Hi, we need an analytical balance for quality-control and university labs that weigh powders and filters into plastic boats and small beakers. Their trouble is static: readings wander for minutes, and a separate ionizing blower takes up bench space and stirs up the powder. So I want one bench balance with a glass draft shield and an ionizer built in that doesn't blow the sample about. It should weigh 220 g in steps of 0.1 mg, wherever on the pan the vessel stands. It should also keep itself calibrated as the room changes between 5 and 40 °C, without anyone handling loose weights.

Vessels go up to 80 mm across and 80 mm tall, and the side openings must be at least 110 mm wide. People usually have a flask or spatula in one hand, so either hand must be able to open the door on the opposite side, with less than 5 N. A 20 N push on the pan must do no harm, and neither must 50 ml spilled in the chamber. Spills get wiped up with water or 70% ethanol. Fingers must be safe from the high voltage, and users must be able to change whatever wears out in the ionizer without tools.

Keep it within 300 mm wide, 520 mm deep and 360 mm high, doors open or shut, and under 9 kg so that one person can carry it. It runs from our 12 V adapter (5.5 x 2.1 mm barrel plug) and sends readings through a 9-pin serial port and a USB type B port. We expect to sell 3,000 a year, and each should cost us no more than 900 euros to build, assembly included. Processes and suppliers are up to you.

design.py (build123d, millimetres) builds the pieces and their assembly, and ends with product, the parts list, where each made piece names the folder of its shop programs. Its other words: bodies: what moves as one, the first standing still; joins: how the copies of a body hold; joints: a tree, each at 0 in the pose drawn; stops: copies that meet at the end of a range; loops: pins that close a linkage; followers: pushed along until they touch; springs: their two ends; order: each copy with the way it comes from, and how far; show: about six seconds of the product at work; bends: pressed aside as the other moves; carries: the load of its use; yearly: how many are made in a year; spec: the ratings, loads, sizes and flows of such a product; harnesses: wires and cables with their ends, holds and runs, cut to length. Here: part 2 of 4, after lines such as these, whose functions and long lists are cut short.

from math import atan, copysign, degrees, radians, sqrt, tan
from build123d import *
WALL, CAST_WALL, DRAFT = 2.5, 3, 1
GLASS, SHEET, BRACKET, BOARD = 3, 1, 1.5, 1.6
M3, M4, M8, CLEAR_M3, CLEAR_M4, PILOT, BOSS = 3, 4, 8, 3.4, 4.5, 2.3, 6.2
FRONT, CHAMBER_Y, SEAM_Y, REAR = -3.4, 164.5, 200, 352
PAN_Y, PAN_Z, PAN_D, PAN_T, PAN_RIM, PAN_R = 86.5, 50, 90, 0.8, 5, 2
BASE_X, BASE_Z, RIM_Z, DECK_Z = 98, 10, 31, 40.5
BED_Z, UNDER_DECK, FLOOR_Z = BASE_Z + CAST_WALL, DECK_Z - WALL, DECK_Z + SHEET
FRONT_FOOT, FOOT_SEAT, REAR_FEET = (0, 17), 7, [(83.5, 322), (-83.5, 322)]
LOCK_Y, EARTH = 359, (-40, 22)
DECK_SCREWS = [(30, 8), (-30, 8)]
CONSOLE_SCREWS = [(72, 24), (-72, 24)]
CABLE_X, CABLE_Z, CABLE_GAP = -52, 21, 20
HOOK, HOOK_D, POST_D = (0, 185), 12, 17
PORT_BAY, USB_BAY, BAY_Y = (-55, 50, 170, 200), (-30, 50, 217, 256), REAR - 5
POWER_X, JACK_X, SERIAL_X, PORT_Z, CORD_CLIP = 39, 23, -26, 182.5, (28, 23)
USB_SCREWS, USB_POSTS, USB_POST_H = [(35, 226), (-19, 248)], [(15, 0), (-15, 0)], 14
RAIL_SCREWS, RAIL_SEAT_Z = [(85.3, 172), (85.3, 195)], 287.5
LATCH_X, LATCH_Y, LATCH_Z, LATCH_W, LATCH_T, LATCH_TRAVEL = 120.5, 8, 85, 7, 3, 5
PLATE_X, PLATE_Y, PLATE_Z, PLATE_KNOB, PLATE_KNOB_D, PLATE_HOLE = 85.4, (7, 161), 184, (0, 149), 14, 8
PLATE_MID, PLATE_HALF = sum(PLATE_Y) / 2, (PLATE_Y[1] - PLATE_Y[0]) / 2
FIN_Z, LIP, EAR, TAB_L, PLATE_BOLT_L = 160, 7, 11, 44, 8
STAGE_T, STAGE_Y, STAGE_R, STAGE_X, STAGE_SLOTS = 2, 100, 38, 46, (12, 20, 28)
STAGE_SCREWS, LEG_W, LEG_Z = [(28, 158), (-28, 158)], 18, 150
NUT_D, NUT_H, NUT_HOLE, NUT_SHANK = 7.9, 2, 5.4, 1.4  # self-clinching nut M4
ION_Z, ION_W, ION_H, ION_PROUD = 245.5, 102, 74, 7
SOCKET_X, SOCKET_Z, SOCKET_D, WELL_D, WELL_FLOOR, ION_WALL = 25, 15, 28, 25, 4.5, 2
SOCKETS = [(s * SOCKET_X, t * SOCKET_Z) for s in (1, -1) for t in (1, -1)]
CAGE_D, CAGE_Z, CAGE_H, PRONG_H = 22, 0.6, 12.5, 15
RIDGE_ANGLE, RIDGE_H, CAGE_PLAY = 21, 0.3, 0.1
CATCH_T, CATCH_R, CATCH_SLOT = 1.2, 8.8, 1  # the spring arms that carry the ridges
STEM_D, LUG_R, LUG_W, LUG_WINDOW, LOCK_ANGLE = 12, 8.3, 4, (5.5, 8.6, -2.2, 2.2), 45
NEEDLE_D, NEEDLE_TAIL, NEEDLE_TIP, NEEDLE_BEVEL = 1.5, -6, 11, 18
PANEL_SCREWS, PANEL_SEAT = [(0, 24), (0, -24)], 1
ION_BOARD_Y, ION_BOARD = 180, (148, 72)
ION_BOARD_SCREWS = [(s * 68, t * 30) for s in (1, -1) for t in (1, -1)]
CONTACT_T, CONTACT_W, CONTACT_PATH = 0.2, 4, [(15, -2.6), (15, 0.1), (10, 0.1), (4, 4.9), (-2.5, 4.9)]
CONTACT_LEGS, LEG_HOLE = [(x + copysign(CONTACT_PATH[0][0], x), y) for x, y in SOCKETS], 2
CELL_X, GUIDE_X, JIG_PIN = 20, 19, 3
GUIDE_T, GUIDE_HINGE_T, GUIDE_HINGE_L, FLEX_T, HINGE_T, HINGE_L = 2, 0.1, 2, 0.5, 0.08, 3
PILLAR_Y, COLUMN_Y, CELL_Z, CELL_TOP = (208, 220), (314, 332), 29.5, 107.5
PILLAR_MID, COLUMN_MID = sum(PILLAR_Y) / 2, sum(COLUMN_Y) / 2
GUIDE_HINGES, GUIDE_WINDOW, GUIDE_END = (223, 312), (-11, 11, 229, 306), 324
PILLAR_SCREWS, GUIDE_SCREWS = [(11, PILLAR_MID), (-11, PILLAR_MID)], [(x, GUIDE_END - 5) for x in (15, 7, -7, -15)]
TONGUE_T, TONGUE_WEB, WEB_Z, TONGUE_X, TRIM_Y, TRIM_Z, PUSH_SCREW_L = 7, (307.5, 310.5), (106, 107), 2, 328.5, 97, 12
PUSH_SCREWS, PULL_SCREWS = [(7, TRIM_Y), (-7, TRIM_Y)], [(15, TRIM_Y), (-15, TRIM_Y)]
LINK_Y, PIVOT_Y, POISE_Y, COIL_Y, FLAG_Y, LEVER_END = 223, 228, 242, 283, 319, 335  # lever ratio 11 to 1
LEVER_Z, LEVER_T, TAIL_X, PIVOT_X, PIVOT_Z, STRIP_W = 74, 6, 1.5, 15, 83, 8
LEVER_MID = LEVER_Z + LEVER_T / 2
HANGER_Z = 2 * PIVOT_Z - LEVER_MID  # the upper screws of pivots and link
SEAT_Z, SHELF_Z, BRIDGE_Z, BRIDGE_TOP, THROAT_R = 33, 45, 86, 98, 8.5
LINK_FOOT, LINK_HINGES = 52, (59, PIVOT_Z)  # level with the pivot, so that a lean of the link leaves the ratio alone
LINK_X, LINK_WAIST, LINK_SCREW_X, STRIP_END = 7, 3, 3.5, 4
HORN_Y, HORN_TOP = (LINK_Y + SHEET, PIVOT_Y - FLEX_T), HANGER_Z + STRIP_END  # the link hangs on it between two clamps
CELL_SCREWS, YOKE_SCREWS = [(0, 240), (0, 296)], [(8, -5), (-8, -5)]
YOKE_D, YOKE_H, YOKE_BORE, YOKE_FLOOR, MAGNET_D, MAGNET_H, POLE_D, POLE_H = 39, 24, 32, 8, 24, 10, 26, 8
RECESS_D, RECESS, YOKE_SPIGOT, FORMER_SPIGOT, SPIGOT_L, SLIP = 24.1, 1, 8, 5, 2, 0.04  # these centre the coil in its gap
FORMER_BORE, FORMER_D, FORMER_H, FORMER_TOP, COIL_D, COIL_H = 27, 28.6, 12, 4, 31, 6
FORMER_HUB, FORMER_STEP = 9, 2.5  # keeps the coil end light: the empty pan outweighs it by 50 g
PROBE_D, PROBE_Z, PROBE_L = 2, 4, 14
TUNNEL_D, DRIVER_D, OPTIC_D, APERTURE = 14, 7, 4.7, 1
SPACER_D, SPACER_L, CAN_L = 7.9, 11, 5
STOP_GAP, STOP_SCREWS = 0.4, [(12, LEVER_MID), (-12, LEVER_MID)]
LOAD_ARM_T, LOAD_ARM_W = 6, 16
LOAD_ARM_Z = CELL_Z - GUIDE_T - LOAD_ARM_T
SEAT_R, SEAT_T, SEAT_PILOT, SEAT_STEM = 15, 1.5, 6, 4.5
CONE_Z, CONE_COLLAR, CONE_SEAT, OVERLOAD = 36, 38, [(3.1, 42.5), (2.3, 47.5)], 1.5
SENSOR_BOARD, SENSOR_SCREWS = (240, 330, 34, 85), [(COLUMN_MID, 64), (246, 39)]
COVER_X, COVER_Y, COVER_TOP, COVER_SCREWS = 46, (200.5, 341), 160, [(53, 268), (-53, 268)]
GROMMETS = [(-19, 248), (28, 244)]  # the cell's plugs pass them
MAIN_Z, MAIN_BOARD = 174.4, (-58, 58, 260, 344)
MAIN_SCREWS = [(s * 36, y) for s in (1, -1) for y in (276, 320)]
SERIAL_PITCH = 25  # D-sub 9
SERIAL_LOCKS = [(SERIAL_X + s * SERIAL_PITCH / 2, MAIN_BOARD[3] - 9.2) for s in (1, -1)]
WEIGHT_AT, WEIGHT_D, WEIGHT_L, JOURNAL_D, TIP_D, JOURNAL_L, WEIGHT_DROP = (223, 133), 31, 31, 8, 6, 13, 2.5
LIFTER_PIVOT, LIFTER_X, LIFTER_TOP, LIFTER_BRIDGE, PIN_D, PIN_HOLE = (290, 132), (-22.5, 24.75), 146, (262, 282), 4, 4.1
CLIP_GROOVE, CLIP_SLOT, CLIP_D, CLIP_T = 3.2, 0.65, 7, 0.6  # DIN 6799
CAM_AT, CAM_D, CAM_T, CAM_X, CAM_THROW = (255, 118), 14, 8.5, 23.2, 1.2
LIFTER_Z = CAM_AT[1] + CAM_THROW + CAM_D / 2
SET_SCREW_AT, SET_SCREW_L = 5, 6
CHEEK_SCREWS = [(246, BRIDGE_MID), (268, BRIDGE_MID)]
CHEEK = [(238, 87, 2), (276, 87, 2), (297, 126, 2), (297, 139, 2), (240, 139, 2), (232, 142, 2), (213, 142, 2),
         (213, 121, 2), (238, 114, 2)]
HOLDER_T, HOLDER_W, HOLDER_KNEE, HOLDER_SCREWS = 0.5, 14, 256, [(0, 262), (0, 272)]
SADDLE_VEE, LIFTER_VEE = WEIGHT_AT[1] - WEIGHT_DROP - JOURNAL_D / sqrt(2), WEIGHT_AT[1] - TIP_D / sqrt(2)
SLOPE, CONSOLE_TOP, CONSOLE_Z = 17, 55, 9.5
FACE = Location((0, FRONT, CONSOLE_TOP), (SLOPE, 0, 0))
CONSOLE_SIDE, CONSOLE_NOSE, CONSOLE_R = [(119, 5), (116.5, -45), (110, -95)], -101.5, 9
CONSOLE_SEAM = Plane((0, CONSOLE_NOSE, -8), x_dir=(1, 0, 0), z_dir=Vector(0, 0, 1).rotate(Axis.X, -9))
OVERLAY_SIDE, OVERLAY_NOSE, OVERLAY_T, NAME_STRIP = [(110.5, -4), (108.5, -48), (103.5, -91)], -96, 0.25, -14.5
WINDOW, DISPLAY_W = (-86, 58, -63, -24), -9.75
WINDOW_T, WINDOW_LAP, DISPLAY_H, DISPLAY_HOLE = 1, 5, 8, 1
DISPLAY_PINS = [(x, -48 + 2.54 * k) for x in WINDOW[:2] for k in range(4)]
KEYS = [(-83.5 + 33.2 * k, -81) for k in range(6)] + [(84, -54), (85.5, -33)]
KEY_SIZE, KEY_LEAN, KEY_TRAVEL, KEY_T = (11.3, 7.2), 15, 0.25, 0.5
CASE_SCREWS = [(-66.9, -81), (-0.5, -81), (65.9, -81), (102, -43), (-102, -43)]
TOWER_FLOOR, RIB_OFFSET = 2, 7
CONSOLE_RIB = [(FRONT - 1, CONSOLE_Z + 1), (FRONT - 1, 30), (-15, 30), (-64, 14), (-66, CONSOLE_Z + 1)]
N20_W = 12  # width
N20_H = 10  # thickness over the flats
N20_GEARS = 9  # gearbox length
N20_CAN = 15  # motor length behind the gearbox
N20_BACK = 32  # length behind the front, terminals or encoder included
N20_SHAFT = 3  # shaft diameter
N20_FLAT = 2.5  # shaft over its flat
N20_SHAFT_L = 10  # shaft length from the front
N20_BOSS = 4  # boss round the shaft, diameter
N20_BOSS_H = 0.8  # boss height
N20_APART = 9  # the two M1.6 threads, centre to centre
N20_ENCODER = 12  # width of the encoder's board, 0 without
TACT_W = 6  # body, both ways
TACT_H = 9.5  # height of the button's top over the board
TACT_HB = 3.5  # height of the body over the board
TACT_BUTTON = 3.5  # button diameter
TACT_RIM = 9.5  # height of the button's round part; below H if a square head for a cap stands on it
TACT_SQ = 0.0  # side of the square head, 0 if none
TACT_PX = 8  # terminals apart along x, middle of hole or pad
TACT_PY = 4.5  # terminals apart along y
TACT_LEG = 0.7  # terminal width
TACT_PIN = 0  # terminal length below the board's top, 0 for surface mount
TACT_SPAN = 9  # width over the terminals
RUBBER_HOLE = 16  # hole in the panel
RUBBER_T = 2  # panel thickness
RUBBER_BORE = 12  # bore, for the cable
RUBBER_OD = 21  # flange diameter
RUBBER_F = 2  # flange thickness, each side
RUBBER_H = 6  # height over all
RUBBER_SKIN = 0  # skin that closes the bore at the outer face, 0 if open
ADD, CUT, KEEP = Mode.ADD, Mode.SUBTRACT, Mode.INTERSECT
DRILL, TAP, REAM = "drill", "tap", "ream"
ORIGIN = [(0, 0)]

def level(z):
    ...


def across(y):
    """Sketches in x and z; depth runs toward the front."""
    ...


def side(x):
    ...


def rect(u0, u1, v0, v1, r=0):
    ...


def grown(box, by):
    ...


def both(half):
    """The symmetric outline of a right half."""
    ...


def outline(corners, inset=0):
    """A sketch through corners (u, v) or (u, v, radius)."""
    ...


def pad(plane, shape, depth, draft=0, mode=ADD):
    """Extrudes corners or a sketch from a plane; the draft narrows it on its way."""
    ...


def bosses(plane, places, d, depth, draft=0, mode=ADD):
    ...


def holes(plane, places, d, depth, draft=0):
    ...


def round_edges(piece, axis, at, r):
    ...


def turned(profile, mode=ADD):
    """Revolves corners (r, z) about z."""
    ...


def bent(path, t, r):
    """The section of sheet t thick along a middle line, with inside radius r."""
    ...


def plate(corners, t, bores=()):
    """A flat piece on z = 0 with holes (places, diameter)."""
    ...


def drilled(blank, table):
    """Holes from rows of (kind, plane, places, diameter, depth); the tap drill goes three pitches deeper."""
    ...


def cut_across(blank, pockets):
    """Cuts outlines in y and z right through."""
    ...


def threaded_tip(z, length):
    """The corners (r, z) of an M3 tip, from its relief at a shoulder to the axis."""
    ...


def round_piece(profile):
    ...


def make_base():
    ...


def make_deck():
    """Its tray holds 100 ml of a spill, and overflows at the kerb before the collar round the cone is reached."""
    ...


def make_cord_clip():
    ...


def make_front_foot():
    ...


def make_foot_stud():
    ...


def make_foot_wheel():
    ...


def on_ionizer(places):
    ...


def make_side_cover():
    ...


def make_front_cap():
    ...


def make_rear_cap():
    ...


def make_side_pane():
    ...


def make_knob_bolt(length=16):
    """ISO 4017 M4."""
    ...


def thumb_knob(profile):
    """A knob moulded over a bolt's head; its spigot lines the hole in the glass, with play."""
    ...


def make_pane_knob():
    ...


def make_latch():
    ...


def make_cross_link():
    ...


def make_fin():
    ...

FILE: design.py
def make_plate_support():
    end = PLATE_HALF + WALL
    with BuildPart() as support:
        pad(side(0), rect(-end, end, -9, GLASS + WALL, 1), WALL)
        pad(side(0), rect(-end, end, -WALL, 0), -LIP, 0.6)
        for s in (1, -1):
            pad(side(0), rect(s * (end - TAB_L), s * (end - 1), GLASS + 0.3, GLASS + WALL), -LIP, 0.6)
            pad(side(0), rect(s * (PLATE_HALF + 0.3), s * end, -1, GLASS + 1), -EAR, 0.6)
            pad(level(GLASS), [(-1, s * (end - TAB_L)), (-LIP - 1, s * (end - TAB_L)), (-LIP - 1, s * (end - 20))], 3, mode=CUT)
            pad(level(-10), [(1, s * end), (WALL, s * (end - 5)), (WALL, s * end)], 20, mode=CUT)  # lets the door's stile slip by
    return support.part


def make_plate_knob():
    """A thumb screw that clamps the plate on the stage."""
    r = PLATE_KNOB_D / 2
    return thumb_knob([(0, 0), (r, 0), (r - 0.2, 6.5, 1.5), (0, 6.5)])


STAGE_HOLES = [(DRILL, level(PLATE_Z), [PLATE_KNOB], NUT_HOLE, -4)]


def stage_blank():
    under, root, back = PLATE_Z - STAGE_T, CHAMBER_Y - 6, CHAMBER_Y - STAGE_T / 2
    leg = bent([(root - 2, under + STAGE_T / 2), (back, under + STAGE_T / 2), (back, LEG_Z)], STAGE_T, STAGE_T)
    with BuildSketch() as top:
        add(outline(both([(STAGE_R, STAGE_Y), (STAGE_X, root, 2)])))
        with Locations((0, STAGE_Y)):
            Circle(STAGE_R)
            Circle(5, mode=CUT)
        for k, r in enumerate(STAGE_SLOTS):
            for start in (15, 195):
                with BuildLine(mode=Mode.PRIVATE):
                    arc = CenterArc((0, STAGE_Y), r, start + 90 * k, 150)
                SlotArc(arc, 4, mode=CUT)
        with Locations(*[(x, root - 14) for x, _ in STAGE_SCREWS]):
            RectangleRounded(LEG_W, 18, 1, mode=CUT)
    with BuildPart() as stage:
        pad(level(under), top.sketch, STAGE_T)
        for x, z in STAGE_SCREWS:
            pad(side(x - LEG_W / 2), leg, LEG_W)
            with BuildSketch(across(CHAMBER_Y)):
                with Locations((x, z + 7)):
                    SlotCenterToCenter(14, CLEAR_M3, rotation=90)
            extrude(amount=STAGE_T, mode=CUT)
    return stage.part


def make_stage():
    return drilled(stage_blank(), STAGE_HOLES)


# ======== Ionizer; z points into the chamber
def make_ionizer_panel():
    box = (-ION_W / 2, ION_W / 2, -ION_H / 2, ION_H / 2)
    ceiling, back, seat = ION_PROUD - ION_WALL, -WELL_FLOOR - ION_WALL, CAGE_Z - CAGE_PLAY
    with BuildSketch() as sweep_room:  # a lug's way from stop to stop
        Circle(CATCH_R + CATCH_SLOT)
        split(bisect_by=Plane.XZ.offset(LUG_W / 2), keep=Keep.BOTTOM)
        split(bisect_by=Plane.XZ.rotated((0, 0, LOCK_ANGLE)).offset(-LUG_W / 2))
    with BuildSketch() as slot:
        add(sweep_room.sketch)
        Circle(CATCH_R, mode=CUT)
    with BuildPart() as panel:
        pad(Plane.XY, rect(*box, 4), ION_PROUD, 2)
        fillet(panel.edges().group_by(Axis.Z)[-1], 1.5)
        pad(Plane.XY, rect(*grown(box, -ION_WALL), 2), ceiling, 2, CUT)
        bosses(level(ceiling), SOCKETS, SOCKET_D, back - ceiling, DRAFT)
        bosses(level(ceiling), PANEL_SCREWS, BOSS, -ceiling - PANEL_SEAT, DRAFT)
        holes(level(-PANEL_SEAT), PANEL_SCREWS, PILOT + 0.1, 6.6, 0.6)
        holes(level(ION_PROUD), SOCKETS, WELL_D, -ION_PROUD - WELL_FLOOR, DRAFT)
        bosses(level(-WELL_FLOOR), SOCKETS, CAGE_D, seat)
        holes(level(back), SOCKETS, STEM_D + 0.3, ION_WALL + seat)
        for x, y in SOCKETS:  # bayonet: notches, stops, and ridges on spring arms that click in behind the lugs
            for turn in (0, 180):
                locked, ridge, free = (Plane(Location((x, y, back), (0, 0, turn + a))) for a in (0, RIDGE_ANGLE, LOCK_ANGLE))
                pad(ridge, rect(7.1, 9.5, -0.45, 0.45), -RIDGE_H, 45)
                pad(free, rect(0, LUG_R + 1, -LUG_W / 2 - 0.4, LUG_W / 2), CATCH_T, mode=CUT)
                pad(locked.offset(CATCH_T), sweep_room.sketch, ION_WALL, mode=CUT)
                pad(locked.offset(CATCH_T), slot.sketch, -CATCH_T - RIDGE_H, mode=CUT)
                pad(locked, rect(6.6, 9.5, -LUG_W / 2 - 2, -LUG_W / 2), -2)
                pad(free, rect(6.6, 9.5, LUG_W / 2, LUG_W / 2 + 2), -2)
    return panel.part


def make_electrode_cage():
    r, stem, bore, foot = CAGE_D / 2, STEM_D / 2, NEEDLE_D / 2, -2 * ION_WALL
    with BuildPart() as cage:
        turned([(bore, foot), (2.4, foot), (2.5, 0), (4.1, 0), (4.2, foot), (stem - 0.05, foot), (stem, CAGE_Z), (r, CAGE_Z), (r - 0.2, CAGE_H, 0.6),
                (r - 1.8, CAGE_H), (r - 2, 2.2), (2.5, 2.2), (2.3, 5), (bore, 5)])
        for k in range(4):  # prongs that guard the tip
            pad(Plane(Location((0, 0, 2), (0, 0, 45 + 90 * k))), rect(4, r - 0.7, -1.2, 1.2), PRONG_H - 2, DRAFT)
        for s in (1, -1):
            pad(level(foot), rect(s * 5, s * LUG_R, -LUG_W / 2, LUG_W / 2), ION_WALL)
            pad(level(CAGE_Z), [(s * x, y) for x, y, _ in rect(*LUG_WINDOW)], ION_WALL, -DRAFT, CUT)
    return cage.part


def make_needle():
    with BuildPart() as needle:
        turned(rect(0, NEEDLE_D / 2, NEEDLE_TAIL, NEEDLE_TIP))
        split(bisect_by=Plane(Location((0, -NEEDLE_D / 2, NEEDLE_TIP), (90 + NEEDLE_BEVEL, 0, 0))))
    return needle.part


def make_contact():
    with BuildPart() as leaf:
        pad(across(CONTACT_W / 2), bent(CONTACT_PATH, CONTACT_T, 0.6), CONTACT_W)
        for s in (1, -1):  # leaves a narrow leg that is soldered through the board
            pad(level(1), rect(14.2, 16, s * 0.6, s * CONTACT_W), -5, mode=CUT)
    return leaf.part


# ======== Weighing cell
def notches(hinges, length, *spans):
    return [rect(v - length / 2, v + length / 2, *span, 0.15) for v in hinges for span in spans]


def link_screws(z):
    return both([(LINK_SCREW_X, z)])


CHASSIS = [(PIVOT_Y + 2, SEAT_Z), (COLUMN_Y[0] - 7, SEAT_Z, THROAT_R), (COLUMN_Y[0], CELL_Z), (COLUMN_Y[1], CELL_Z),
           (COLUMN_Y[1], CELL_TOP), (COLUMN_Y[0], CELL_TOP), (GUIDE_HINGES[1], WEB_Z[1], THROAT_R), (TONGUE_WEB[0] - 4, WEB_Z[1]),
           (TONGUE_WEB[0] - 11, BRIDGE_TOP, THROAT_R), (PIVOT_Y, BRIDGE_TOP),
           (PIVOT_Y, BRIDGE_Z), (COLUMN_Y[0], BRIDGE_Z, THROAT_R), (COLUMN_Y[0], SHELF_Z, THROAT_R), (PIVOT_Y + 2, SHELF_Z)]
PILLAR = [(PILLAR_Y[0], CELL_Z), (PILLAR_Y[1], CELL_Z), (PILLAR_Y[1], LINK_FOOT - 11, THROAT_R), (LINK_Y - FLEX_T, LINK_FOOT - STRIP_END),
          (LINK_Y - FLEX_T, LINK_FOOT + STRIP_END), (PILLAR_Y[1], LINK_FOOT + 11, THROAT_R), (PILLAR_Y[1], CELL_TOP), (PILLAR_Y[0], CELL_TOP)]
LEVER = both([(LINK_X, HORN_Y[0]), (LINK_X, PIVOT_Y, 3.2), (GUIDE_X, PIVOT_Y), (GUIDE_X, PIVOT_Y + 8), (4, PIVOT_Y + 8, 3.2),
              (4, COIL_Y + 5), (TAIL_X, COIL_Y + 12, 3.2), (TAIL_X, LEVER_END)])
LOAD_ARM = both([(SEAT_R + 1, PAN_Y - SEAT_R - 1, SEAT_R), (SEAT_R + 1, PAN_Y + 10, 6), (LOAD_ARM_W / 2, PAN_Y + 20, THROAT_R),
                 (LOAD_ARM_W / 2, PILLAR_Y[0] - 14, THROAT_R), (GUIDE_X, PILLAR_Y[0]), (GUIDE_X, PILLAR_Y[1])])

# Corner load: each foot of the upper guide sits on a tongue that a push and a pull screw tilt about its web.
# A turn moves the hinge 0.08 mm; both tongues alike trim front against back, one against the other left against right.
TONGUE_SLIT = [(TONGUE_WEB[0], TRIM_Z, 0.5), (COLUMN_Y[1] + 1, TRIM_Z), (COLUMN_Y[1] + 1, CELL_TOP - TONGUE_T),
               (TONGUE_WEB[1], CELL_TOP - TONGUE_T), (TONGUE_WEB[1], WEB_Z[0], 0.5), (TONGUE_WEB[0], WEB_Z[0], 0.5)]
TONGUE_SLOT = rect(-TONGUE_X, TONGUE_X, BRIDGE_TOP + 1, CELL_TOP + 1, 0.5)
STRIP_SKINS = (-1, (FLEX_T - HINGE_T) / 2), ((FLEX_T + HINGE_T) / 2, FLEX_T + 1)
PIVOT_CUTS, LINK_CUTS = (notches(hinges, HINGE_L, *STRIP_SKINS) for hinges in ([PIVOT_Z], LINK_HINGES))
GUIDE_CUTS = notches(GUIDE_HINGES, GUIDE_HINGE_L, (GUIDE_HINGE_T, GUIDE_T + 1))

YOKE_FOOT = [((YOKE_SPIGOT - SLIP) / 2, -SPIGOT_L), ((YOKE_SPIGOT - SLIP) / 2, 0)]
YOKE_ROOM = [(YOKE_BORE / 2, YOKE_H), (YOKE_BORE / 2, YOKE_FLOOR), (RECESS_D / 2, YOKE_FLOOR), (RECESS_D / 2, YOKE_FLOOR - RECESS)]
POLE_ROOM = [(RECESS_D / 2, 0), (RECESS_D / 2, RECESS)]
FORMER_NECK = [((FORMER_SPIGOT - SLIP) / 2, SPIGOT_L), ((FORMER_SPIGOT - SLIP) / 2, 0), (FORMER_HUB / 2, 0), (FORMER_HUB / 2, -FORMER_STEP)]
FORMER_ROOM = [(FORMER_BORE / 2, -FORMER_H), (FORMER_BORE / 2, -FORMER_TOP)]
POISE_PROFILE = [(0, BRIDGE_TOP + 13), (5, BRIDGE_TOP + 13), (5, BRIDGE_TOP + 2), (2.5, BRIDGE_TOP + 2), (2.5, LEVER_Z + LEVER_T),
                 *threaded_tip(LEVER_Z + LEVER_T, -LEVER_T)]
SEAT_PROFILE = [(0, LOAD_ARM_Z - SEAT_T), (SEAT_R, LOAD_ARM_Z - SEAT_T), (SEAT_R, LOAD_ARM_Z), ((SEAT_PILOT - SLIP) / 2, LOAD_ARM_Z),
                ((SEAT_PILOT - SLIP) / 2, LOAD_ARM_Z + 1), (SEAT_STEM / 2, LOAD_ARM_Z + 5), (SEAT_STEM / 2, CONE_Z), *threaded_tip(CONE_Z, 6)]
CONE_PROFILE = [(0, CONE_Z), (3.5, CONE_Z), (3.5, CONE_COLLAR), (4.5, CONE_COLLAR), (4.5, CONE_COLLAR + 2), (3.5, CONE_COLLAR + 2),
                CONE_SEAT[1], (0, CONE_SEAT[1][1])]

# Chassis, pillar and lever each stand on two pins of a jig while their flexures are screwed on
CHASSIS_HOLES = [(TAP, level(CELL_Z), GUIDE_SCREWS, M3, 8), (TAP, level(CELL_TOP), GUIDE_SCREWS + PUSH_SCREWS, M3, -8),
                 (DRILL, level(CELL_TOP), PULL_SCREWS, CLEAR_M3, -9), (TAP, level(CELL_TOP), PULL_SCREWS, M3, -17.5),
                 (TAP, across(PIVOT_Y), both([(PIVOT_X, HANGER_Z)]), M3, -6), (TAP, level(SEAT_Z), CELL_SCREWS, M4, 14),
                 (TAP, side(CELL_X), CHEEK_SCREWS + SENSOR_SCREWS, M3, -9), (TAP, side(-CELL_X), CHEEK_SCREWS, M3, 9),
                 (TAP, across(COLUMN_Y[1]), STOP_SCREWS, M3, 5.5), (DRILL, across(COLUMN_Y[1]), [(0, LEVER_MID)], TUNNEL_D, 28),
                 *[(DRILL, side(s * CELL_X), [(FLAG_Y, LEVER_MID)], d + 0.1, -s * CELL_X) for s, d in ((1, SPACER_D), (-1, OPTIC_D))],
                 (DRILL, level(SEAT_Z), [(x, COIL_Y + y) for x, y in YOKE_SCREWS], CLEAR_M3, 14),
                 (REAM, level(SEAT_Z), [(0, COIL_Y)], YOKE_SPIGOT, 17), (DRILL, level(BRIDGE_TOP), [(0, POISE_Y), (0, COIL_Y)], DRIVER_D, -15),
                 (REAM, side(-CELL_X), SENSOR_SCREWS, JIG_PIN, 8)]
PILLAR_HOLES = [(TAP, level(CELL_Z), PILLAR_SCREWS, M3, 9), (TAP, level(CELL_TOP), PILLAR_SCREWS, M3, -9),
                (TAP, across(LINK_Y - FLEX_T), link_screws(LINK_FOOT), M3, 6), (DRILL, across(PILLAR_Y[1]), [(0, HANGER_Z)], 15, 18),
                (REAM, side(-GUIDE_X), [(PILLAR_MID, LINK_FOOT), (PILLAR_MID, HANGER_Z)], JIG_PIN, 8)]
LEVER_HOLES = [(TAP, across(HORN_Y[0]), link_screws(HANGER_Z), M3, -5), (TAP, across(PIVOT_Y), both([(PIVOT_X, LEVER_MID)]), M3, -9),
               (TAP, level(LEVER_Z), [(0, POISE_Y)], M3, 8), (DRILL, level(LEVER_Z), [(0, COIL_Y)], CLEAR_M3, 8),
               (REAM, level(LEVER_Z), [(0, COIL_Y)], FORMER_SPIGOT, SPIGOT_L + 1),
               (REAM, side(-4), [(POISE_Y + 7, LEVER_MID), (COIL_Y - 7, LEVER_MID)], JIG_PIN, 10),
               (DRILL, side(TAIL_X), [(FLAG_Y, LEVER_MID)], APERTURE, -5)]
LOAD_ARM_HOLES = [(REAM, Plane.XY, [(0, PAN_Y)], SEAT_PILOT, 10), (TAP, Plane.XY, [HOOK], M4, 8), (DRILL, Plane.XY, PILLAR_SCREWS, CLEAR_M3, 8)]
YOKE_HOLES = [(TAP, Plane.XY, YOKE_SCREWS, M3, YOKE_FLOOR),
              (DRILL, side(YOKE_D / 2), [(0, PROBE_Z)], PROBE_D + 0.1, -PROBE_L)]  # the thermistor lies under the magnet
CONE_HOLES = [(TAP, level(CONE_Z), ORIGIN, M3, 7)]
COVER_HOLES = [(TAP, level(MAIN_Z), MAIN_SCREWS, M3, -8), (DRILL, level(COVER_TOP), GROMMETS, RUBBER_HOLE, -8),
               (DRILL, level(DECK_Z), COVER_SCREWS, CLEAR_M3, 5), (TAP, level(COVER_TOP + 4), HOLDER_SCREWS, M3, -7.5)]


def chassis_blank():
    return side(-CELL_X) * plate(CHASSIS, 2 * CELL_X)


def make_chassis():
    with BuildPart() as chassis:
        add(cut_across(drilled(chassis_blank(), CHASSIS_HOLES), [TONGUE_SLIT]))
        pad(across(COLUMN_Y[1]), TONGUE_SLOT, COLUMN_Y[1] - PIVOT_Y, mode=CUT)
    return chassis.part


def pillar_blank():
    return side(-GUIDE_X) * plate(PILLAR, 2 * GUIDE_X)


def make_pillar():
    return drilled(pillar_blank(), PILLAR_HOLES)


def lever_blank():
    return level(LEVER_Z) * plate(LEVER, HORN_TOP - LEVER_Z)


def make_lever():
    return drilled(cut_across(lever_blank(), [rect(HORN_Y[1], LEVER_END, LEVER_Z + LEVER_T, HORN_TOP)]), LEVER_HOLES)


def make_poise():
    """Lifts the lever's centre of mass to the level of its pivot, so that a tilt of the bench leaves the zero alone."""
    return round_piece(POISE_PROFILE)


def make_stop_plate():
    """Is set on its wide screw holes to leave the lever's tail the same gap above and below."""
    with BuildPart() as stop_plate:
        add(plate(rect(-17, 17, LEVER_MID - 8, LEVER_MID + 8, 2), BRACKET, [(STOP_SCREWS, M3 + 1)]))
        pad(Plane.XY, rect(-TAIL_X - 1, TAIL_X + 1, LEVER_Z - STOP_GAP, LEVER_Z + LEVER_T + STOP_GAP, 0.3), BRACKET, mode=CUT)
    return stop_plate.part


def make_load_arm():
    return drilled(plate(LOAD_ARM, LOAD_ARM_T), LOAD_ARM_HOLES)


def guide_blank():
    with BuildPart() as guide:
        add(plate(rect(-GUIDE_X, GUIDE_X, PILLAR_Y[0], GUIDE_END, 1), GUIDE_T, [(PILLAR_SCREWS + GUIDE_SCREWS, CLEAR_M3)]))
        pad(Plane.XY, rect(*GUIDE_WINDOW, 4), GUIDE_T, mode=CUT)
        pad(Plane.XY, rect(-TONGUE_X, TONGUE_X, COIL_Y, GUIDE_END), GUIDE_T, mode=CUT)
    return guide.part


def make_guide():
    return cut_across(guide_blank(), GUIDE_CUTS)


def pivot_blank():
    strip = rect(-STRIP_W / 2, STRIP_W / 2, LEVER_MID - STRIP_END, HANGER_Z + STRIP_END, 1)
    return plate(strip, FLEX_T, [([(0, LEVER_MID), (0, HANGER_Z)], CLEAR_M3)])


def make_pivot_flexure():
    return cut_across(pivot_blank(), PIVOT_CUTS)


def make_pivot_clamp():
    """Spans both pivots, round the lever's nose, so that no screw head turns a flexure."""
    inner, edge = PIVOT_X - STRIP_W / 2, -LEVER_T / 2
    arch = both([(inner, STRIP_END + 1, 0.5), (inner, edge, 0.5), (GUIDE_X, edge, 0.5), (GUIDE_X, STRIP_END + 4, 1)])
    return plate(arch, SHEET, [(both([(PIVOT_X, 0)]), CLEAR_M3)])


def link_blank():
    low, high = LINK_FOOT + STRIP_END, HANGER_Z - STRIP_END
    strip = both([(LINK_X, LINK_FOOT - STRIP_END, 1), (LINK_X, low, 1), (LINK_WAIST, low, 0.4), (LINK_WAIST, high, 0.4), (LINK_X, high, 1),
                  (LINK_X, HANGER_Z + STRIP_END, 1)])
    return plate(strip, FLEX_T, [(link_screws(LINK_FOOT) + link_screws(HANGER_Z), CLEAR_M3)])


def make_link_flexure():
    return cut_across(link_blank(), LINK_CUTS)


def make_link_clamp():
    return plate(rect(-LINK_X, LINK_X, -STRIP_END, STRIP_END, 1), SHEET, [(link_screws(0), CLEAR_M3)])


def make_yoke():
    pot = round_piece([(0, -SPIGOT_L), *YOKE_FOOT, (YOKE_D / 2, 0), (YOKE_D / 2, YOKE_H), *YOKE_ROOM, (0, YOKE_FLOOR - RECESS)])
    return drilled(pot, YOKE_HOLES)


def make_pole():
    return round_piece([(0, POLE_H), (POLE_D / 2, POLE_H), (POLE_D / 2, 0), *POLE_ROOM, (0, RECESS)])


def make_former():
    return round_piece([(M3 / 2, SPIGOT_L), *FORMER_NECK, (FORMER_D / 2, -FORMER_STEP), (FORMER_D / 2, -FORMER_H), *FORMER_ROOM,
                        (M3 / 2, -FORMER_TOP)])


def make_coil():
    return round_piece(rect(FORMER_D / 2 + 0.05, COIL_D / 2, 0, COIL_H))


def make_spring_seat():
    """The overload spring draws its flange up under the load arm. Nothing slides: it sinks under 9 N, and tips under less off centre."""
    return round_piece(SEAT_PROFILE)


def make_cone():
    return drilled(round_piece(CONE_PROFILE), CONE_HOLES)


def make_pan_support():
    """Under an overload its rim lands on the floor plate."""
    top, land = PAN_Z - PAN_T, FLOOR_Z + OVERLOAD
    (mouth, low), tip = CONE_SEAT
    return round_piece([(0, top), (42, top), (41.8, land), (40.4, land), (40.2, top - 1.5, 0.6), (4.9, top - 1.5, 0.6), (4.7, low), (mouth, low),
                        tip, (2.2, tip[1] + 0.3), (0, tip[1] + 0.3)])


def make_pan():
    r = PAN_D / 2
    return round_piece([(0, 0), (r, 0, PAN_R + PAN_T), (r, -PAN_RIM), (r - PAN_T, -PAN_RIM), (r - PAN_T, -PAN_T, PAN_R), (0, -PAN_T)])


def cover_casting():
    box = (-COVER_X, COVER_X, *COVER_Y)
    with BuildPart() as cover:
        pad(level(DECK_Z), rect(*box, 8), COVER_TOP - DECK_Z, DRAFT)
        fillet(cover.edges().group_by(Axis.Z)[-1], 3)
        x, y = COVER_SCREWS[0]
        pad(level(DECK_Z), rect(-x - 5, x + 5, y - 8, y + 8, 3), CAST_WALL, 3)
        pad(level(DECK_Z), rect(*grown(box, -WALL), 5.5), COVER_TOP - DECK_Z - RUBBER_T, DRAFT, CUT)
        bosses(level(COVER_TOP), MAIN_SCREWS, 7.5, MAIN_Z - COVER_TOP, 1.5)
        bosses(level(COVER_TOP), HOLDER_SCREWS, 7, 4, 3)
        round_edges(cover, Axis.Z, COVER_TOP - RUBBER_T, 1.5)
        fillet(cover.edges().filter_by_position(Axis.Z, COVER_TOP, COVER_TOP).filter_by(lambda e: e.is_closed), 1)
    return cover.part


def make_cell_cover():
    return drilled(cover_casting(), COVER_HOLES)


# ======== Calibration unit
CAM_HOLES = [(REAM, level(CAM_T), [(0, -CAM_THROW)], N20_SHAFT, -CAM_T - 3), (TAP, across(CAM_D / 2), [(0, SET_SCREW_AT)], M3, 8.7)]
PIN_ENDS, PIN_CHAMFER, PIN_CLIPS = (-26, 27), 0.4, (LIFTER_X[0] - BRACKET / 2 - 0.7, CELL_X + BRACKET + 0.1)


def weight_half(arm_x):
    """From the body to one end. A cone inside the lifter's arm centres the parked weight, clear of the saddle."""
    body, cone, end = WEIGHT_L / 2, abs(arm_x) - BRACKET / 2 - 0.2, WEIGHT_L / 2 + JOURNAL_L
    corners = [(WEIGHT_D / 2, body - 0.5), (WEIGHT_D / 2 - 0.5, body), (JOURNAL_D / 2, body, 0.4), (JOURNAL_D / 2, cone - 1),
               (TIP_D / 2, cone), (TIP_D / 2, end - 0.5), (TIP_D / 2 - 0.5, end), (0, end)]
    return [(r, copysign(z, arm_x), *rest) for r, z, *rest in corners]


def make_weight():
    left, right = map(weight_half, LIFTER_X)
    return round_piece(left[::-1] + right)


def vee(apex, top):
    """A right-angled notch for the weight's journal, from its rear flank to its front one."""
    y = WEIGHT_AT[0]
    return [(y + top - apex, top), (y, apex, 1), (y - top + apex, top)]


def make_saddle():
    x, foot, top, back = GUIDE_X - BRACKET / 2, CELL_TOP + GUIDE_T, WEIGHT_AT[1] - 2, WEIGHT_AT[0] + 8
    cheek = [(PILLAR_Y[0], foot), (PILLAR_Y[1], foot), (PILLAR_Y[1], foot + 7), (back, foot + 13), (back, top, 1),
             *vee(SADDLE_VEE, top), (PILLAR_Y[0], top, 2)]
    with BuildPart() as saddle:
        pad(across(back), bent(both([(x, top), (x, foot + BRACKET / 2)]), BRACKET, BRACKET), 30)
        pad(side(-CELL_X), cheek, 2 * CELL_X, mode=KEEP)
        holes(level(foot), PILLAR_SCREWS, CLEAR_M3, BRACKET)
    return saddle.part


LIFTER_HOLES = [(REAM, side(x + copysign(BRACKET / 2, x)), [LIFTER_PIVOT], PIN_HOLE, -copysign(4, x)) for x in LIFTER_X]
CHEEK_HOLES = [(REAM, Plane.XY, [LIFTER_PIVOT], PIN_HOLE, 4)]
MOTOR_SCREWS = [(CAM_AT[0] + s * N20_APART / 2, CAM_AT[1]) for s in (1, -1)]


def lifter_blank():
    (left, right), (near, far), (y, z) = LIFTER_X, LIFTER_BRIDGE, WEIGHT_AT
    tip, tail, low, high = y - 8, LIFTER_PIVOT[0] + 6, LIFTER_Z - 4, LIFTER_PIVOT[1] + 5
    arm = [(tip, low, 2), (y + 13, low, 2), (y + 19, LIFTER_Z, 2), (tail, LIFTER_Z, 2), (tail, high, 2), (far, high, 1), (far, LIFTER_TOP + 2),
           (near, LIFTER_TOP + 2), (near, high, 1), (y + 17, high, 2), *vee(LIFTER_VEE, z), (tip, z, 1)]
    with BuildPart() as lifter:
        pad(across(tail), bent([(left, low), (left, LIFTER_TOP), (right, LIFTER_TOP), (right, low)], BRACKET, BRACKET), tail - tip)
        pad(side(-30), arm, 60, mode=KEEP)
    return lifter.part


def make_lifter():
    return drilled(lifter_blank(), LIFTER_HOLES)


def cheek_blank():
    with BuildPart() as cheek:
        add(plate(CHEEK, BRACKET, [(CHEEK_SCREWS, CLEAR_M3), ([CAM_AT], N20_BOSS + 0.4), (MOTOR_SCREWS, 2)]))
        with BuildSketch():  # cages the weight against shocks, 1 mm clear of it
            with Locations((WEIGHT_AT[0], WEIGHT_AT[1] - WEIGHT_DROP / 2)):
                SlotCenterToCenter(WEIGHT_DROP, JOURNAL_D + 2, rotation=90)
        extrude(amount=BRACKET, mode=CUT)
    return cheek.part


def make_cheek():
    return drilled(cheek_blank(), CHEEK_HOLES)


def make_weight_holder():
    """A leaf that presses the parked weight into the lifter's vees with 2.4 N, and follows it down by 1.2 mm only."""
    root, tip, y = COVER_TOP - RUBBER_T - HOLDER_T / 2, WEIGHT_AT[1] + (WEIGHT_D + HOLDER_T) / 2, WEIGHT_AT[0]
    path = [(HOLDER_SCREWS[1][1] + 5, root), (HOLDER_KNEE, root), (y + 6, tip), (y - 6, tip)]
    with BuildPart() as leaf:
        pad(side(-HOLDER_W / 2), bent(path, HOLDER_T, 5 * HOLDER_T), HOLDER_W)
        holes(level(COVER_TOP - RUBBER_T), HOLDER_SCREWS, CLEAR_M3, -HOLDER_T)
    return leaf.part


def make_lifter_pin():
    with BuildPart() as pin:
        turned(rect(0, PIN_D / 2, *PIN_ENDS))
        chamfer(pin.edges().filter_by(GeomType.CIRCLE), PIN_CHAMFER)
        for z in PIN_CLIPS:
            turned(rect(CLIP_GROOVE / 2, PIN_D, z, z + CLIP_SLOT), CUT)
    return pin.part


def make_cam():
    """An eccentric. The cell feels the weight land and leave; the encoder counts from there to the parked position."""
    return drilled(make_disc(CAM_D, CAM_T), CAM_HOLES)


# ======== Console
def console_plan(flank, nose, r, inset=0.0):
    points = both([(x - inset, y + k * inset) for k, (x, y) in enumerate(flank, -1)])
    with BuildSketch() as plan:
        with BuildLine():
            ThreePointArc(*points[:3])
            ThreePointArc(points[2], (0, nose + inset), points[3])
            ThreePointArc(*points[3:])
            Line(points[-1], points[0])
        make_face()
        fillet(plan.vertices().group_by(Axis.Y)[0], r - inset)
    return plan.sketch


def in_console(plane):
    return Plane(FACE.inverse() * plane.location)


def key_shapes(places, grow=0.0):
    with BuildSketch() as ovals:
        with Locations(*places):
            Ellipse(KEY_SIZE[0] + grow, KEY_SIZE[1] + grow, rotation=KEY_LEAN)
    return ovals.sketch


def console_upper(wall=0.0):
    with BuildPart() as body:
        pad(level(-26), console_plan(CONSOLE_SIDE, CONSOLE_NOSE, CONSOLE_R, wall), 26 - wall, 1.5)
        fillet(body.edges().group_by(Axis.Z)[-1].filter_by(GeomType.LINE, reverse=True), 3.5 - wall)
    return body.part


def console_lower(wall=0.0):
    with BuildPart() as body:
        pad(level(-7), console_plan(CONSOLE_SIDE, CONSOLE_NOSE, CONSOLE_R, wall + 0.5), -48, 1.5)
        split(bisect_by=in_console(level(CONSOLE_Z + wall)))
        split(bisect_by=in_console(across(FRONT - wall)))
    return body.part


def make_console_top():
    with BuildPart() as shell:
        add(console_upper())
        add(console_upper(WALL), mode=CUT)
        split(bisect_by=CONSOLE_SEAM)
        split(bisect_by=in_console(across(FRONT)))
        pad(Plane.XY, console_plan(OVERLAY_SIDE, OVERLAY_NOSE, 5, -0.3), -OVERLAY_T, mode=CUT)
        pad(Plane.XY, rect(*grown(WINDOW, 2.5), 0.5), -WALL, mode=CUT)
        pad(Plane.XY, rect(*grown(WINDOW, WINDOW_LAP + 0.3), 1), -OVERLAY_T - WINDOW_T, mode=CUT)
        pad(Plane.XY, key_shapes(KEYS, 1.5), -WALL, mode=CUT)  # the film gives over these
        bosses(level(-WALL), CASE_SCREWS, BOSS, DISPLAY_W + WALL, DRAFT)
        holes(level(DISPLAY_W), CASE_SCREWS, PILOT, 6.8)
    return shell.part


def console_openings():
    """The cable's window and the two screw holes in the console's back."""
    wall = across(0)
    def seen(x, z):
        at = (FACE.inverse() * Pos(x, FRONT - WALL / 2, z)).position
        return at.X, at.Z
    x, z = seen(CABLE_X, (CABLE_Z + RIM_Z) / 2)
    with BuildPart() as cores:
        pad(wall, rect(x - CABLE_GAP / 2, x + CABLE_GAP / 2, z - 5, z + 5, 2), 16, DRAFT)
        bosses(wall, [seen(*p) for p in CONSOLE_SCREWS], 5.4, 16, DRAFT)
    return cores.part


def make_console_bottom():
    seat = DISPLAY_W - BOARD
    with BuildPart() as back:  # closes the rear of the upper shell
        add(console_upper(WALL + 0.2))
        pad(in_console(across(FRONT)), rect(-125, 125, 0, 60), WALL, mode=KEEP)
    with BuildPart() as towers:
        bosses(level(seat - 35), CASE_SCREWS, 12, 35, DRAFT)
        split(bisect_by=in_console(level(CONSOLE_Z + 1)))
    with BuildPart() as ribs:  # carry a hand on the keys back to the two screws
        for x in (x + s * RIB_OFFSET for x, _ in CONSOLE_SCREWS for s in (1, -1)):
            pad(level(-46), rect(x - 1, x + 1, -80, 0), 30, 0.6)
        pad(in_console(side(-100)), CONSOLE_RIB, 200, mode=KEEP)
    with BuildPart() as shell:
        add(console_lower())
        add(console_lower(WALL), mode=CUT)
        split(bisect_by=CONSOLE_SEAM, keep=Keep.BOTTOM)
        add([back.part, towers.part, ribs.part])
        holes(level(seat - TOWER_FLOOR - 35), CASE_SCREWS, 7.8, 35, DRAFT)
        holes(level(seat), CASE_SCREWS, CLEAR_M3, -TOWER_FLOOR)
        add(console_openings(), mode=CUT)
    return shell.part


def make_overlay():
    """One closed film over the switches, stuck all round on the window."""
    with BuildPart() as film:
        pad(Plane.XY, console_plan(OVERLAY_SIDE, OVERLAY_NOSE, 5), OVERLAY_T)
        split(bisect_by=across(NAME_STRIP - 0.5))
        pad(Plane.XY, rect(*WINDOW, 1.5), OVERLAY_T, mode=CUT)
    return film.part


def make_name_strip():
    with BuildPart() as film:
        pad(Plane.XY, console_plan(OVERLAY_SIDE, OVERLAY_NOSE, 5), OVERLAY_T)
        split(bisect_by=across(NAME_STRIP + 0.5), keep=Keep.BOTTOM)
    return film.part


def make_window():
    return plate(rect(*grown(WINDOW, WINDOW_LAP), 2), WINDOW_T)


def make_key():
    with BuildPart() as key:
        pad(Plane.XY, key_shapes(ORIGIN), KEY_T)
    return key.part


# ======== Circuit boards
DISPLAY_BOARD = both([(97, -90, 2), (108, -48, 2), (108, -9, 2)])


def make_main_board():
    return plate(rect(*MAIN_BOARD, 2), BOARD, [(MAIN_SCREWS + SERIAL_LOCKS, 3.2)])

def make_display_board():
    return plate(DISPLAY_BOARD, BOARD, [(CASE_SCREWS, 3.2), (DISPLAY_PINS, DISPLAY_HOLE)])


def make_sensor_board():
    return plate(rect(*SENSOR_BOARD, 2), BOARD, [(SENSOR_SCREWS, 3.2)])


def make_ionizer_board():
    w, h = ION_BOARD
    return plate(rect(-w / 2, w / 2, -h / 2, h / 2, 2), BOARD, [(ION_BOARD_SCREWS, 3.2), (CONTACT_LEGS, LEG_HOLE)])


def make_usb_board():
    return plate(rect(-20, 20, -11, 11, 2), BOARD, [(USB_POSTS, 3.2)])


# ======== Bought parts
HEADS = {1.6: (3.2, 1.3), 2.9: (5.5, 2.4), 3: (5.6, 2.4), 4: (8, 3.1)}


def make_screw(d, length):
    """Pan head with a cross recess."""
    head, high = HEADS[d]
    with BuildPart() as screw:
        turned([(0, -length), (d / 2 - 0.3, -length), (d / 2, 0.3 - length), (d / 2, 0), (head / 2, 0), (head / 2, high, high / 2), (0, high)])
        with Locations((0, 0, high)):
            Box(d, d / 4, high, mode=CUT)
            Box(d / 4, d, high, mode=CUT)
    return screw.part


def make_deck_screw():
    return round_piece([(0, -8), (1.5, -8), (1.5, -1.86), (3.36, 0), (0, 0)])


def hex_socket(z, across_flats):
    with BuildSketch() as socket:
        RegularPolygon(across_flats / 2, 6, major_radius=False)
    pad(level(z), socket.sketch, -2, mode=CUT)


def make_set_screw(length):
    """ISO 4026 M3, set with thread locker."""
    with BuildPart() as screw:
        turned([(0, -length), (1, -length), (M3 / 2, 0.5 - length), (M3 / 2, 0), (0, 0)])
        hex_socket(0, 1.5)
    return screw.part


def make_rail_screw():
    """ISO 4762 M3 x 8; an angled key reaches it from behind."""
    with BuildPart() as screw:
        turned([(0, -8), (M3 / 2, -8), (M3 / 2, 0), (2.75, 0), (2.75, 3), (0, 3)])
        hex_socket(3, 2.5)
    return screw.part


def make_spring(sizes):
    return round_piece(rect(sizes["outer"] / 2 - sizes["wire"], sizes["outer"] / 2, 0, sizes["fitted_length"]))


def make_disc(d, high, bore=0):
    return round_piece(rect(bore / 2, d / 2, 0, high))


def make_clinch_nut():
    return round_piece([(M4 / 2, -NUT_H), (NUT_D / 2, -NUT_H), (NUT_D / 2, 0), (NUT_HOLE / 2, 0), (NUT_HOLE / 2, NUT_SHANK), (M4 / 2, NUT_SHANK)])


def make_clip():
    with BuildPart() as clip:
        add(make_disc(CLIP_D, CLIP_T, CLIP_GROOVE))
        pad(Plane.XY, [(0, 1.3), (4, 2), (4, -2), (0, -1.3)], CLIP_T, mode=CUT)
    return clip.part


def make_hook_cap():
    r = HOOK_D / 2
    return round_piece([(0, -1.5), (r + 2, -1.5, 0.7), (r + 2, 0), (r, 0), (r, CAST_WALL), (r + 1, CAST_WALL), (r - 1, CAST_WALL + 2),
                        (r - 2, CAST_WALL + 2), (r - 2, 0), (0, 0)])


def make_n20_motor():
    end = -N20_GEARS - N20_CAN
    top = Align.CENTER, Align.CENTER, Align.MAX
    with BuildPart() as motor:
        Box(N20_W, N20_H, 1.5, align=top)  # front plate
        with Locations((0, 0, -N20_GEARS + 1)):
            Box(N20_W, N20_H, 1, align=top)
        with Locations((N20_W / 2 - 1.1, 1.1 - N20_H / 2, -0.5), (1.1 - N20_W / 2, N20_H / 2 - 1.1, -0.5)):
            Cylinder(1, N20_GEARS - 1, align=top)  # posts between the plates
        with Locations((-1.8, -1.8, 0.8 - N20_GEARS)):
            Cylinder(2.9, 3.2, align=(Align.CENTER, Align.CENTER, Align.MIN))  # a middle gear
        Cylinder(N20_BOSS / 2, N20_BOSS_H, align=(Align.CENTER, Align.CENTER, Align.MIN))
        Cylinder(N20_SHAFT / 2 + 0.03, 4, mode=Mode.SUBTRACT)
        with Locations((-N20_APART / 2, 0, 0), (N20_APART / 2, 0, 0)):
            Cylinder(0.8, 4, mode=Mode.SUBTRACT)
        with BuildSketch(Plane.XY.offset(-N20_GEARS)):
            Circle(N20_W / 2)
            Rectangle(N20_W + 1, N20_H, mode=Mode.INTERSECT)
        extrude(amount=-N20_CAN)
        with Locations((0, 0, end)):
            Cylinder(2.5, 1, align=top)  # rear bearing
        with Locations((-4, 0, end), (4, 0, end)):
            Box(0.4, 1.8, 3, align=top)  # terminals
        if N20_ENCODER:
            with Locations((0, 0, end - 2)):
                Box(N20_ENCODER, N20_H, 1, align=top)
                Cylinder(0.5, 4, align=top)
            with Locations((0, 0, -N20_BACK)):
                Cylinder(3.8, 3, align=(Align.CENTER, Align.CENTER, Align.MIN))  # magnet on the motor's rear shaft
    return motor.part


def make_n20_shaft():
    with BuildPart() as shaft:
        with Locations((0, 0, -4.5)):
            Cylinder(N20_SHAFT / 2, N20_SHAFT_L + 4.5, align=(Align.CENTER, Align.CENTER, Align.MIN))
        with Locations((0, N20_FLAT - N20_SHAFT / 2, N20_BOSS_H + 0.2)):
            Box(N20_SHAFT, N20_SHAFT, N20_SHAFT_L, align=(Align.CENTER, Align.MIN, Align.MIN), mode=Mode.SUBTRACT)
        with BuildSketch(Plane.XY.offset(-4.5)):
            Circle(3.3)
            with PolarLocations(3.5, 22):
                Rectangle(0.9, 0.5)  # teeth of the last gear
        extrude(amount=2.8)
    return shaft.part


def make_tact_body():
    side, pin = TACT_W / 2, TACT_PX / 2
    leg = [(side - 0.3, 1), (side - 0.3, 1.3), (side + 0.7, 1.3), (side + 0.7, 0.3), (TACT_SPAN / 2, 0.3), (TACT_SPAN / 2, 0), (side + 0.4, 0), (side + 0.4, 1)]
    if TACT_PIN:  # kinked, so that it holds in the board until it is soldered
        leg = [(side - 0.3, 1), (side - 0.3, 1.3), (pin + 0.15, 1.3), (pin + 0.15, 0), (TACT_SPAN / 2, -1), (pin + 0.15, -2), (pin + 0.1, -TACT_PIN),
               (pin - 0.1, -TACT_PIN), (pin - 0.15, -2), (TACT_SPAN / 2 - 0.3, -1), (pin - 0.15, 0), (pin - 0.15, 1)]
    with BuildPart() as body:
        with Locations((0, 0, (TACT_HB - 0.4) / 2)):
            Box(TACT_W, TACT_W, TACT_HB - 0.4)
        with Locations((0, 0, TACT_HB - 0.2)):
            Box(TACT_W - 0.3, TACT_W - 0.3, 0.4)  # the steel cover
        with Locations(*[(s * 0.38 * TACT_W, t * 0.38 * TACT_W, TACT_HB + 0.1) for s in (-1, 1) for t in (-1, 1)]):
            Cylinder(0.07 * TACT_W, 0.2)  # the pegs that rivet it on
        with Locations((0, 0, TACT_HB)):
            Cylinder(TACT_BUTTON / 2 + 0.1, 2.6, mode=Mode.SUBTRACT)
        for y in (-TACT_PY / 2, TACT_PY / 2):
            with BuildSketch(Plane.XZ.offset(y)):
                with BuildLine():
                    Polyline(*leg, close=True)
                make_face()
                mirror(about=Plane.YZ)
            extrude(amount=TACT_LEG / 2, both=True)
    return body.part


def make_tact_button():
    with BuildPart() as button:
        with Locations((0, 0, TACT_HB - 0.8)):
            Cylinder(TACT_BUTTON / 2, TACT_RIM - TACT_HB + 0.8, align=(Align.CENTER, Align.CENTER, Align.MIN))
        chamfer(button.faces().sort_by(Axis.Z)[-1].edges(), 0.15)
        if TACT_SQ:
            with Locations((0, 0, (TACT_RIM + TACT_H) / 2)):
                Box(TACT_SQ, TACT_SQ, TACT_H - TACT_RIM)  # a cap presses onto it
    return button.part


def make_rubber_grommet():
    with BuildPart() as grommet:
        with Locations((0, 0, RUBBER_F / 2), (0, 0, -RUBBER_T - RUBBER_F / 2)):
            Cylinder(RUBBER_OD / 2, RUBBER_F)
        fillet(grommet.edges(), 0.4 * RUBBER_F)
        with Locations((0, 0, -RUBBER_T / 2)):
            Cylinder(RUBBER_HOLE / 2, RUBBER_T)  # the groove that the panel sits in
        with Locations((0, 0, RUBBER_F - RUBBER_SKIN)):
            Cylinder(RUBBER_BORE / 2, RUBBER_H - RUBBER_SKIN, align=(Align.CENTER, Align.CENTER, Align.MAX), mode=Mode.SUBTRACT)
        rims = grommet.edges().filter_by(GeomType.CIRCLE).filter_by(lambda e: abs(e.radius - RUBBER_BORE / 2) < 0.01).sort_by(Axis.Z)
        fillet(rims[:1] if RUBBER_SKIN else rims, 0.2 * RUBBER_F)
    return grommet.part


def make_serial_socket():
    """D-sub 9 with pins, IEC 60807-3; z points out of the housing."""
    shell = both([(7.4, -4.2, 2.5), (8.9, 4.2, 2.5)])
    with BuildPart() as socket:
        pad(Plane.XY, rect(-15.4, 15.4, MAIN_Z + BOARD - PORT_Z, 6), -12)
        pad(Plane.XY, outline(shell, -0.4), 6)
        pad(Plane.XY, shell, 6, mode=CUT)
        bosses(Plane.XY, [(2.77 * k / 2, 1.42 * (-1) ** k) for k in range(-4, 5)], 1, 5)
        with BuildSketch():
            with GridLocations(SERIAL_PITCH, 0, 2, 1):
                RegularPolygon(2.7, 6, rotation=30)
                Circle(1.4, mode=CUT)
        extrude(amount=5)
    return socket.part


def make_display():
    """Its pins are soldered from the board's back."""
    with BuildPart() as module:
        pad(Plane.XY, rect(*grown(WINDOW, 2)), DISPLAY_H)
        bosses(Plane.XY, DISPLAY_PINS, 0.8, -2 * BOARD)
    return module.part


def make_photodiode():
    """Its spacer brings it close to the lever's flag."""
    face = -SPACER_L - CAN_L
    return round_piece([(0, 0), (SPACER_D / 2, 0), (SPACER_D / 2, -SPACER_L), (OPTIC_D / 2, -SPACER_L), (OPTIC_D / 2, face), (0, face)])


def make_lamp():
    reach = ION_BOARD_Y - CHAMBER_Y + 1
    return round_piece([(0, 0), (2.2, 0), (2.2, reach - 5), (1.5, reach - 5), (1.5, reach, 1.4), (0, reach)])


def on(plane, places, flip=False):
    """Locations on a plane; a screw's head lies on the side to which the plane faces, or on the other."""
    return [plane.location * Location((u, v, 0), (180 * flip, 0, 0)) for u, v in places]


if __name__ == "__main__":
    m3x6, m3x8, m3x10, m3x16, m4x8, m4x10, m4x12 = (make_screw(*s) for s in ((3, 6), (3, 8), (3, 10), (3, 16), (4, 8), (4, 10), (4, 12)))
    tapping, long_tapping = make_screw(2.9, 8), make_screw(2.9, 9.5)
    stud, wheel, guide, pivot, cheek, clip = make_foot_stud(), make_foot_wheel(), make_guide(), make_pivot_flexure(), make_cheek(), make_clip()
    cage, needle, contact, key, switch = make_electrode_cage(), make_needle(), make_contact(), make_key(), make_tact_body()
    front_cap, rear_cap, side_pane, knob, bolt = make_front_cap(), make_rear_cap(), make_side_pane(), make_pane_knob(), make_knob_bolt()
    side_cover, latch, support, fin = make_side_cover(), make_latch(), make_plate_support(), make_fin()
    hands = [Pos(0, LATCH_Y, LATCH_Z) * Rot(0, 0, a) for a in (0, 180)]
    edges = [Pos(0, PLATE_MID, 0) * Rot(0, 0, a) for a in (0, 180)]
    link_ends = on(across(LINK_Y), [(0, LINK_FOOT)], True) + on(across(LINK_Y - FLEX_T), [(0, HANGER_Z)])
    electrodes = on(across(CHAMBER_Y + WELL_FLOOR), on_ionizer(SOCKETS))
    ion_board = Pos(0, 0, ION_Z) * across(ION_BOARD_Y + BOARD).location
    usb_y = BAY_Y + SHEET - USB_POST_H
    rail_seats = [Location((x, y, RAIL_SEAT_Z - 0.01 - (SEAM_Y - y) * tan(radians(DRAFT))), (180, 0, 0)) for x, y in both(RAIL_SCREWS)]

    assembly = Compound(children=[
        Location() * make_base(),  # Base-1
        Pos(*FRONT_FOOT) * make_front_foot(),  # Front foot-1
        *[Pos(*p) * stud for p in REAR_FEET],  # Foot stud
        *[Pos(*p) * wheel for p in REAR_FEET],  # Foot wheel
        Pos(*HOOK, BASE_Z) * make_hook_cap(),  # Hook cap-1
        *[p * m4x8 for p in on(across(REAR - 0.15), [EARTH], True)],  # Earth screw
        Location((CORD_CLIP[0], REAR, BASE_Z), (DRAFT - 90, 0, 0)) * Pos(0, BASE_Z - CORD_CLIP[1]) * make_cord_clip(),  # Cord clip-1
        Location() * make_cross_link(),  # Cross link-1
        Location() * make_deck(),  # Deck-1
        *[p * make_deck_screw() for p in on(level(DECK_Z), DECK_SCREWS)],  # Deck screw
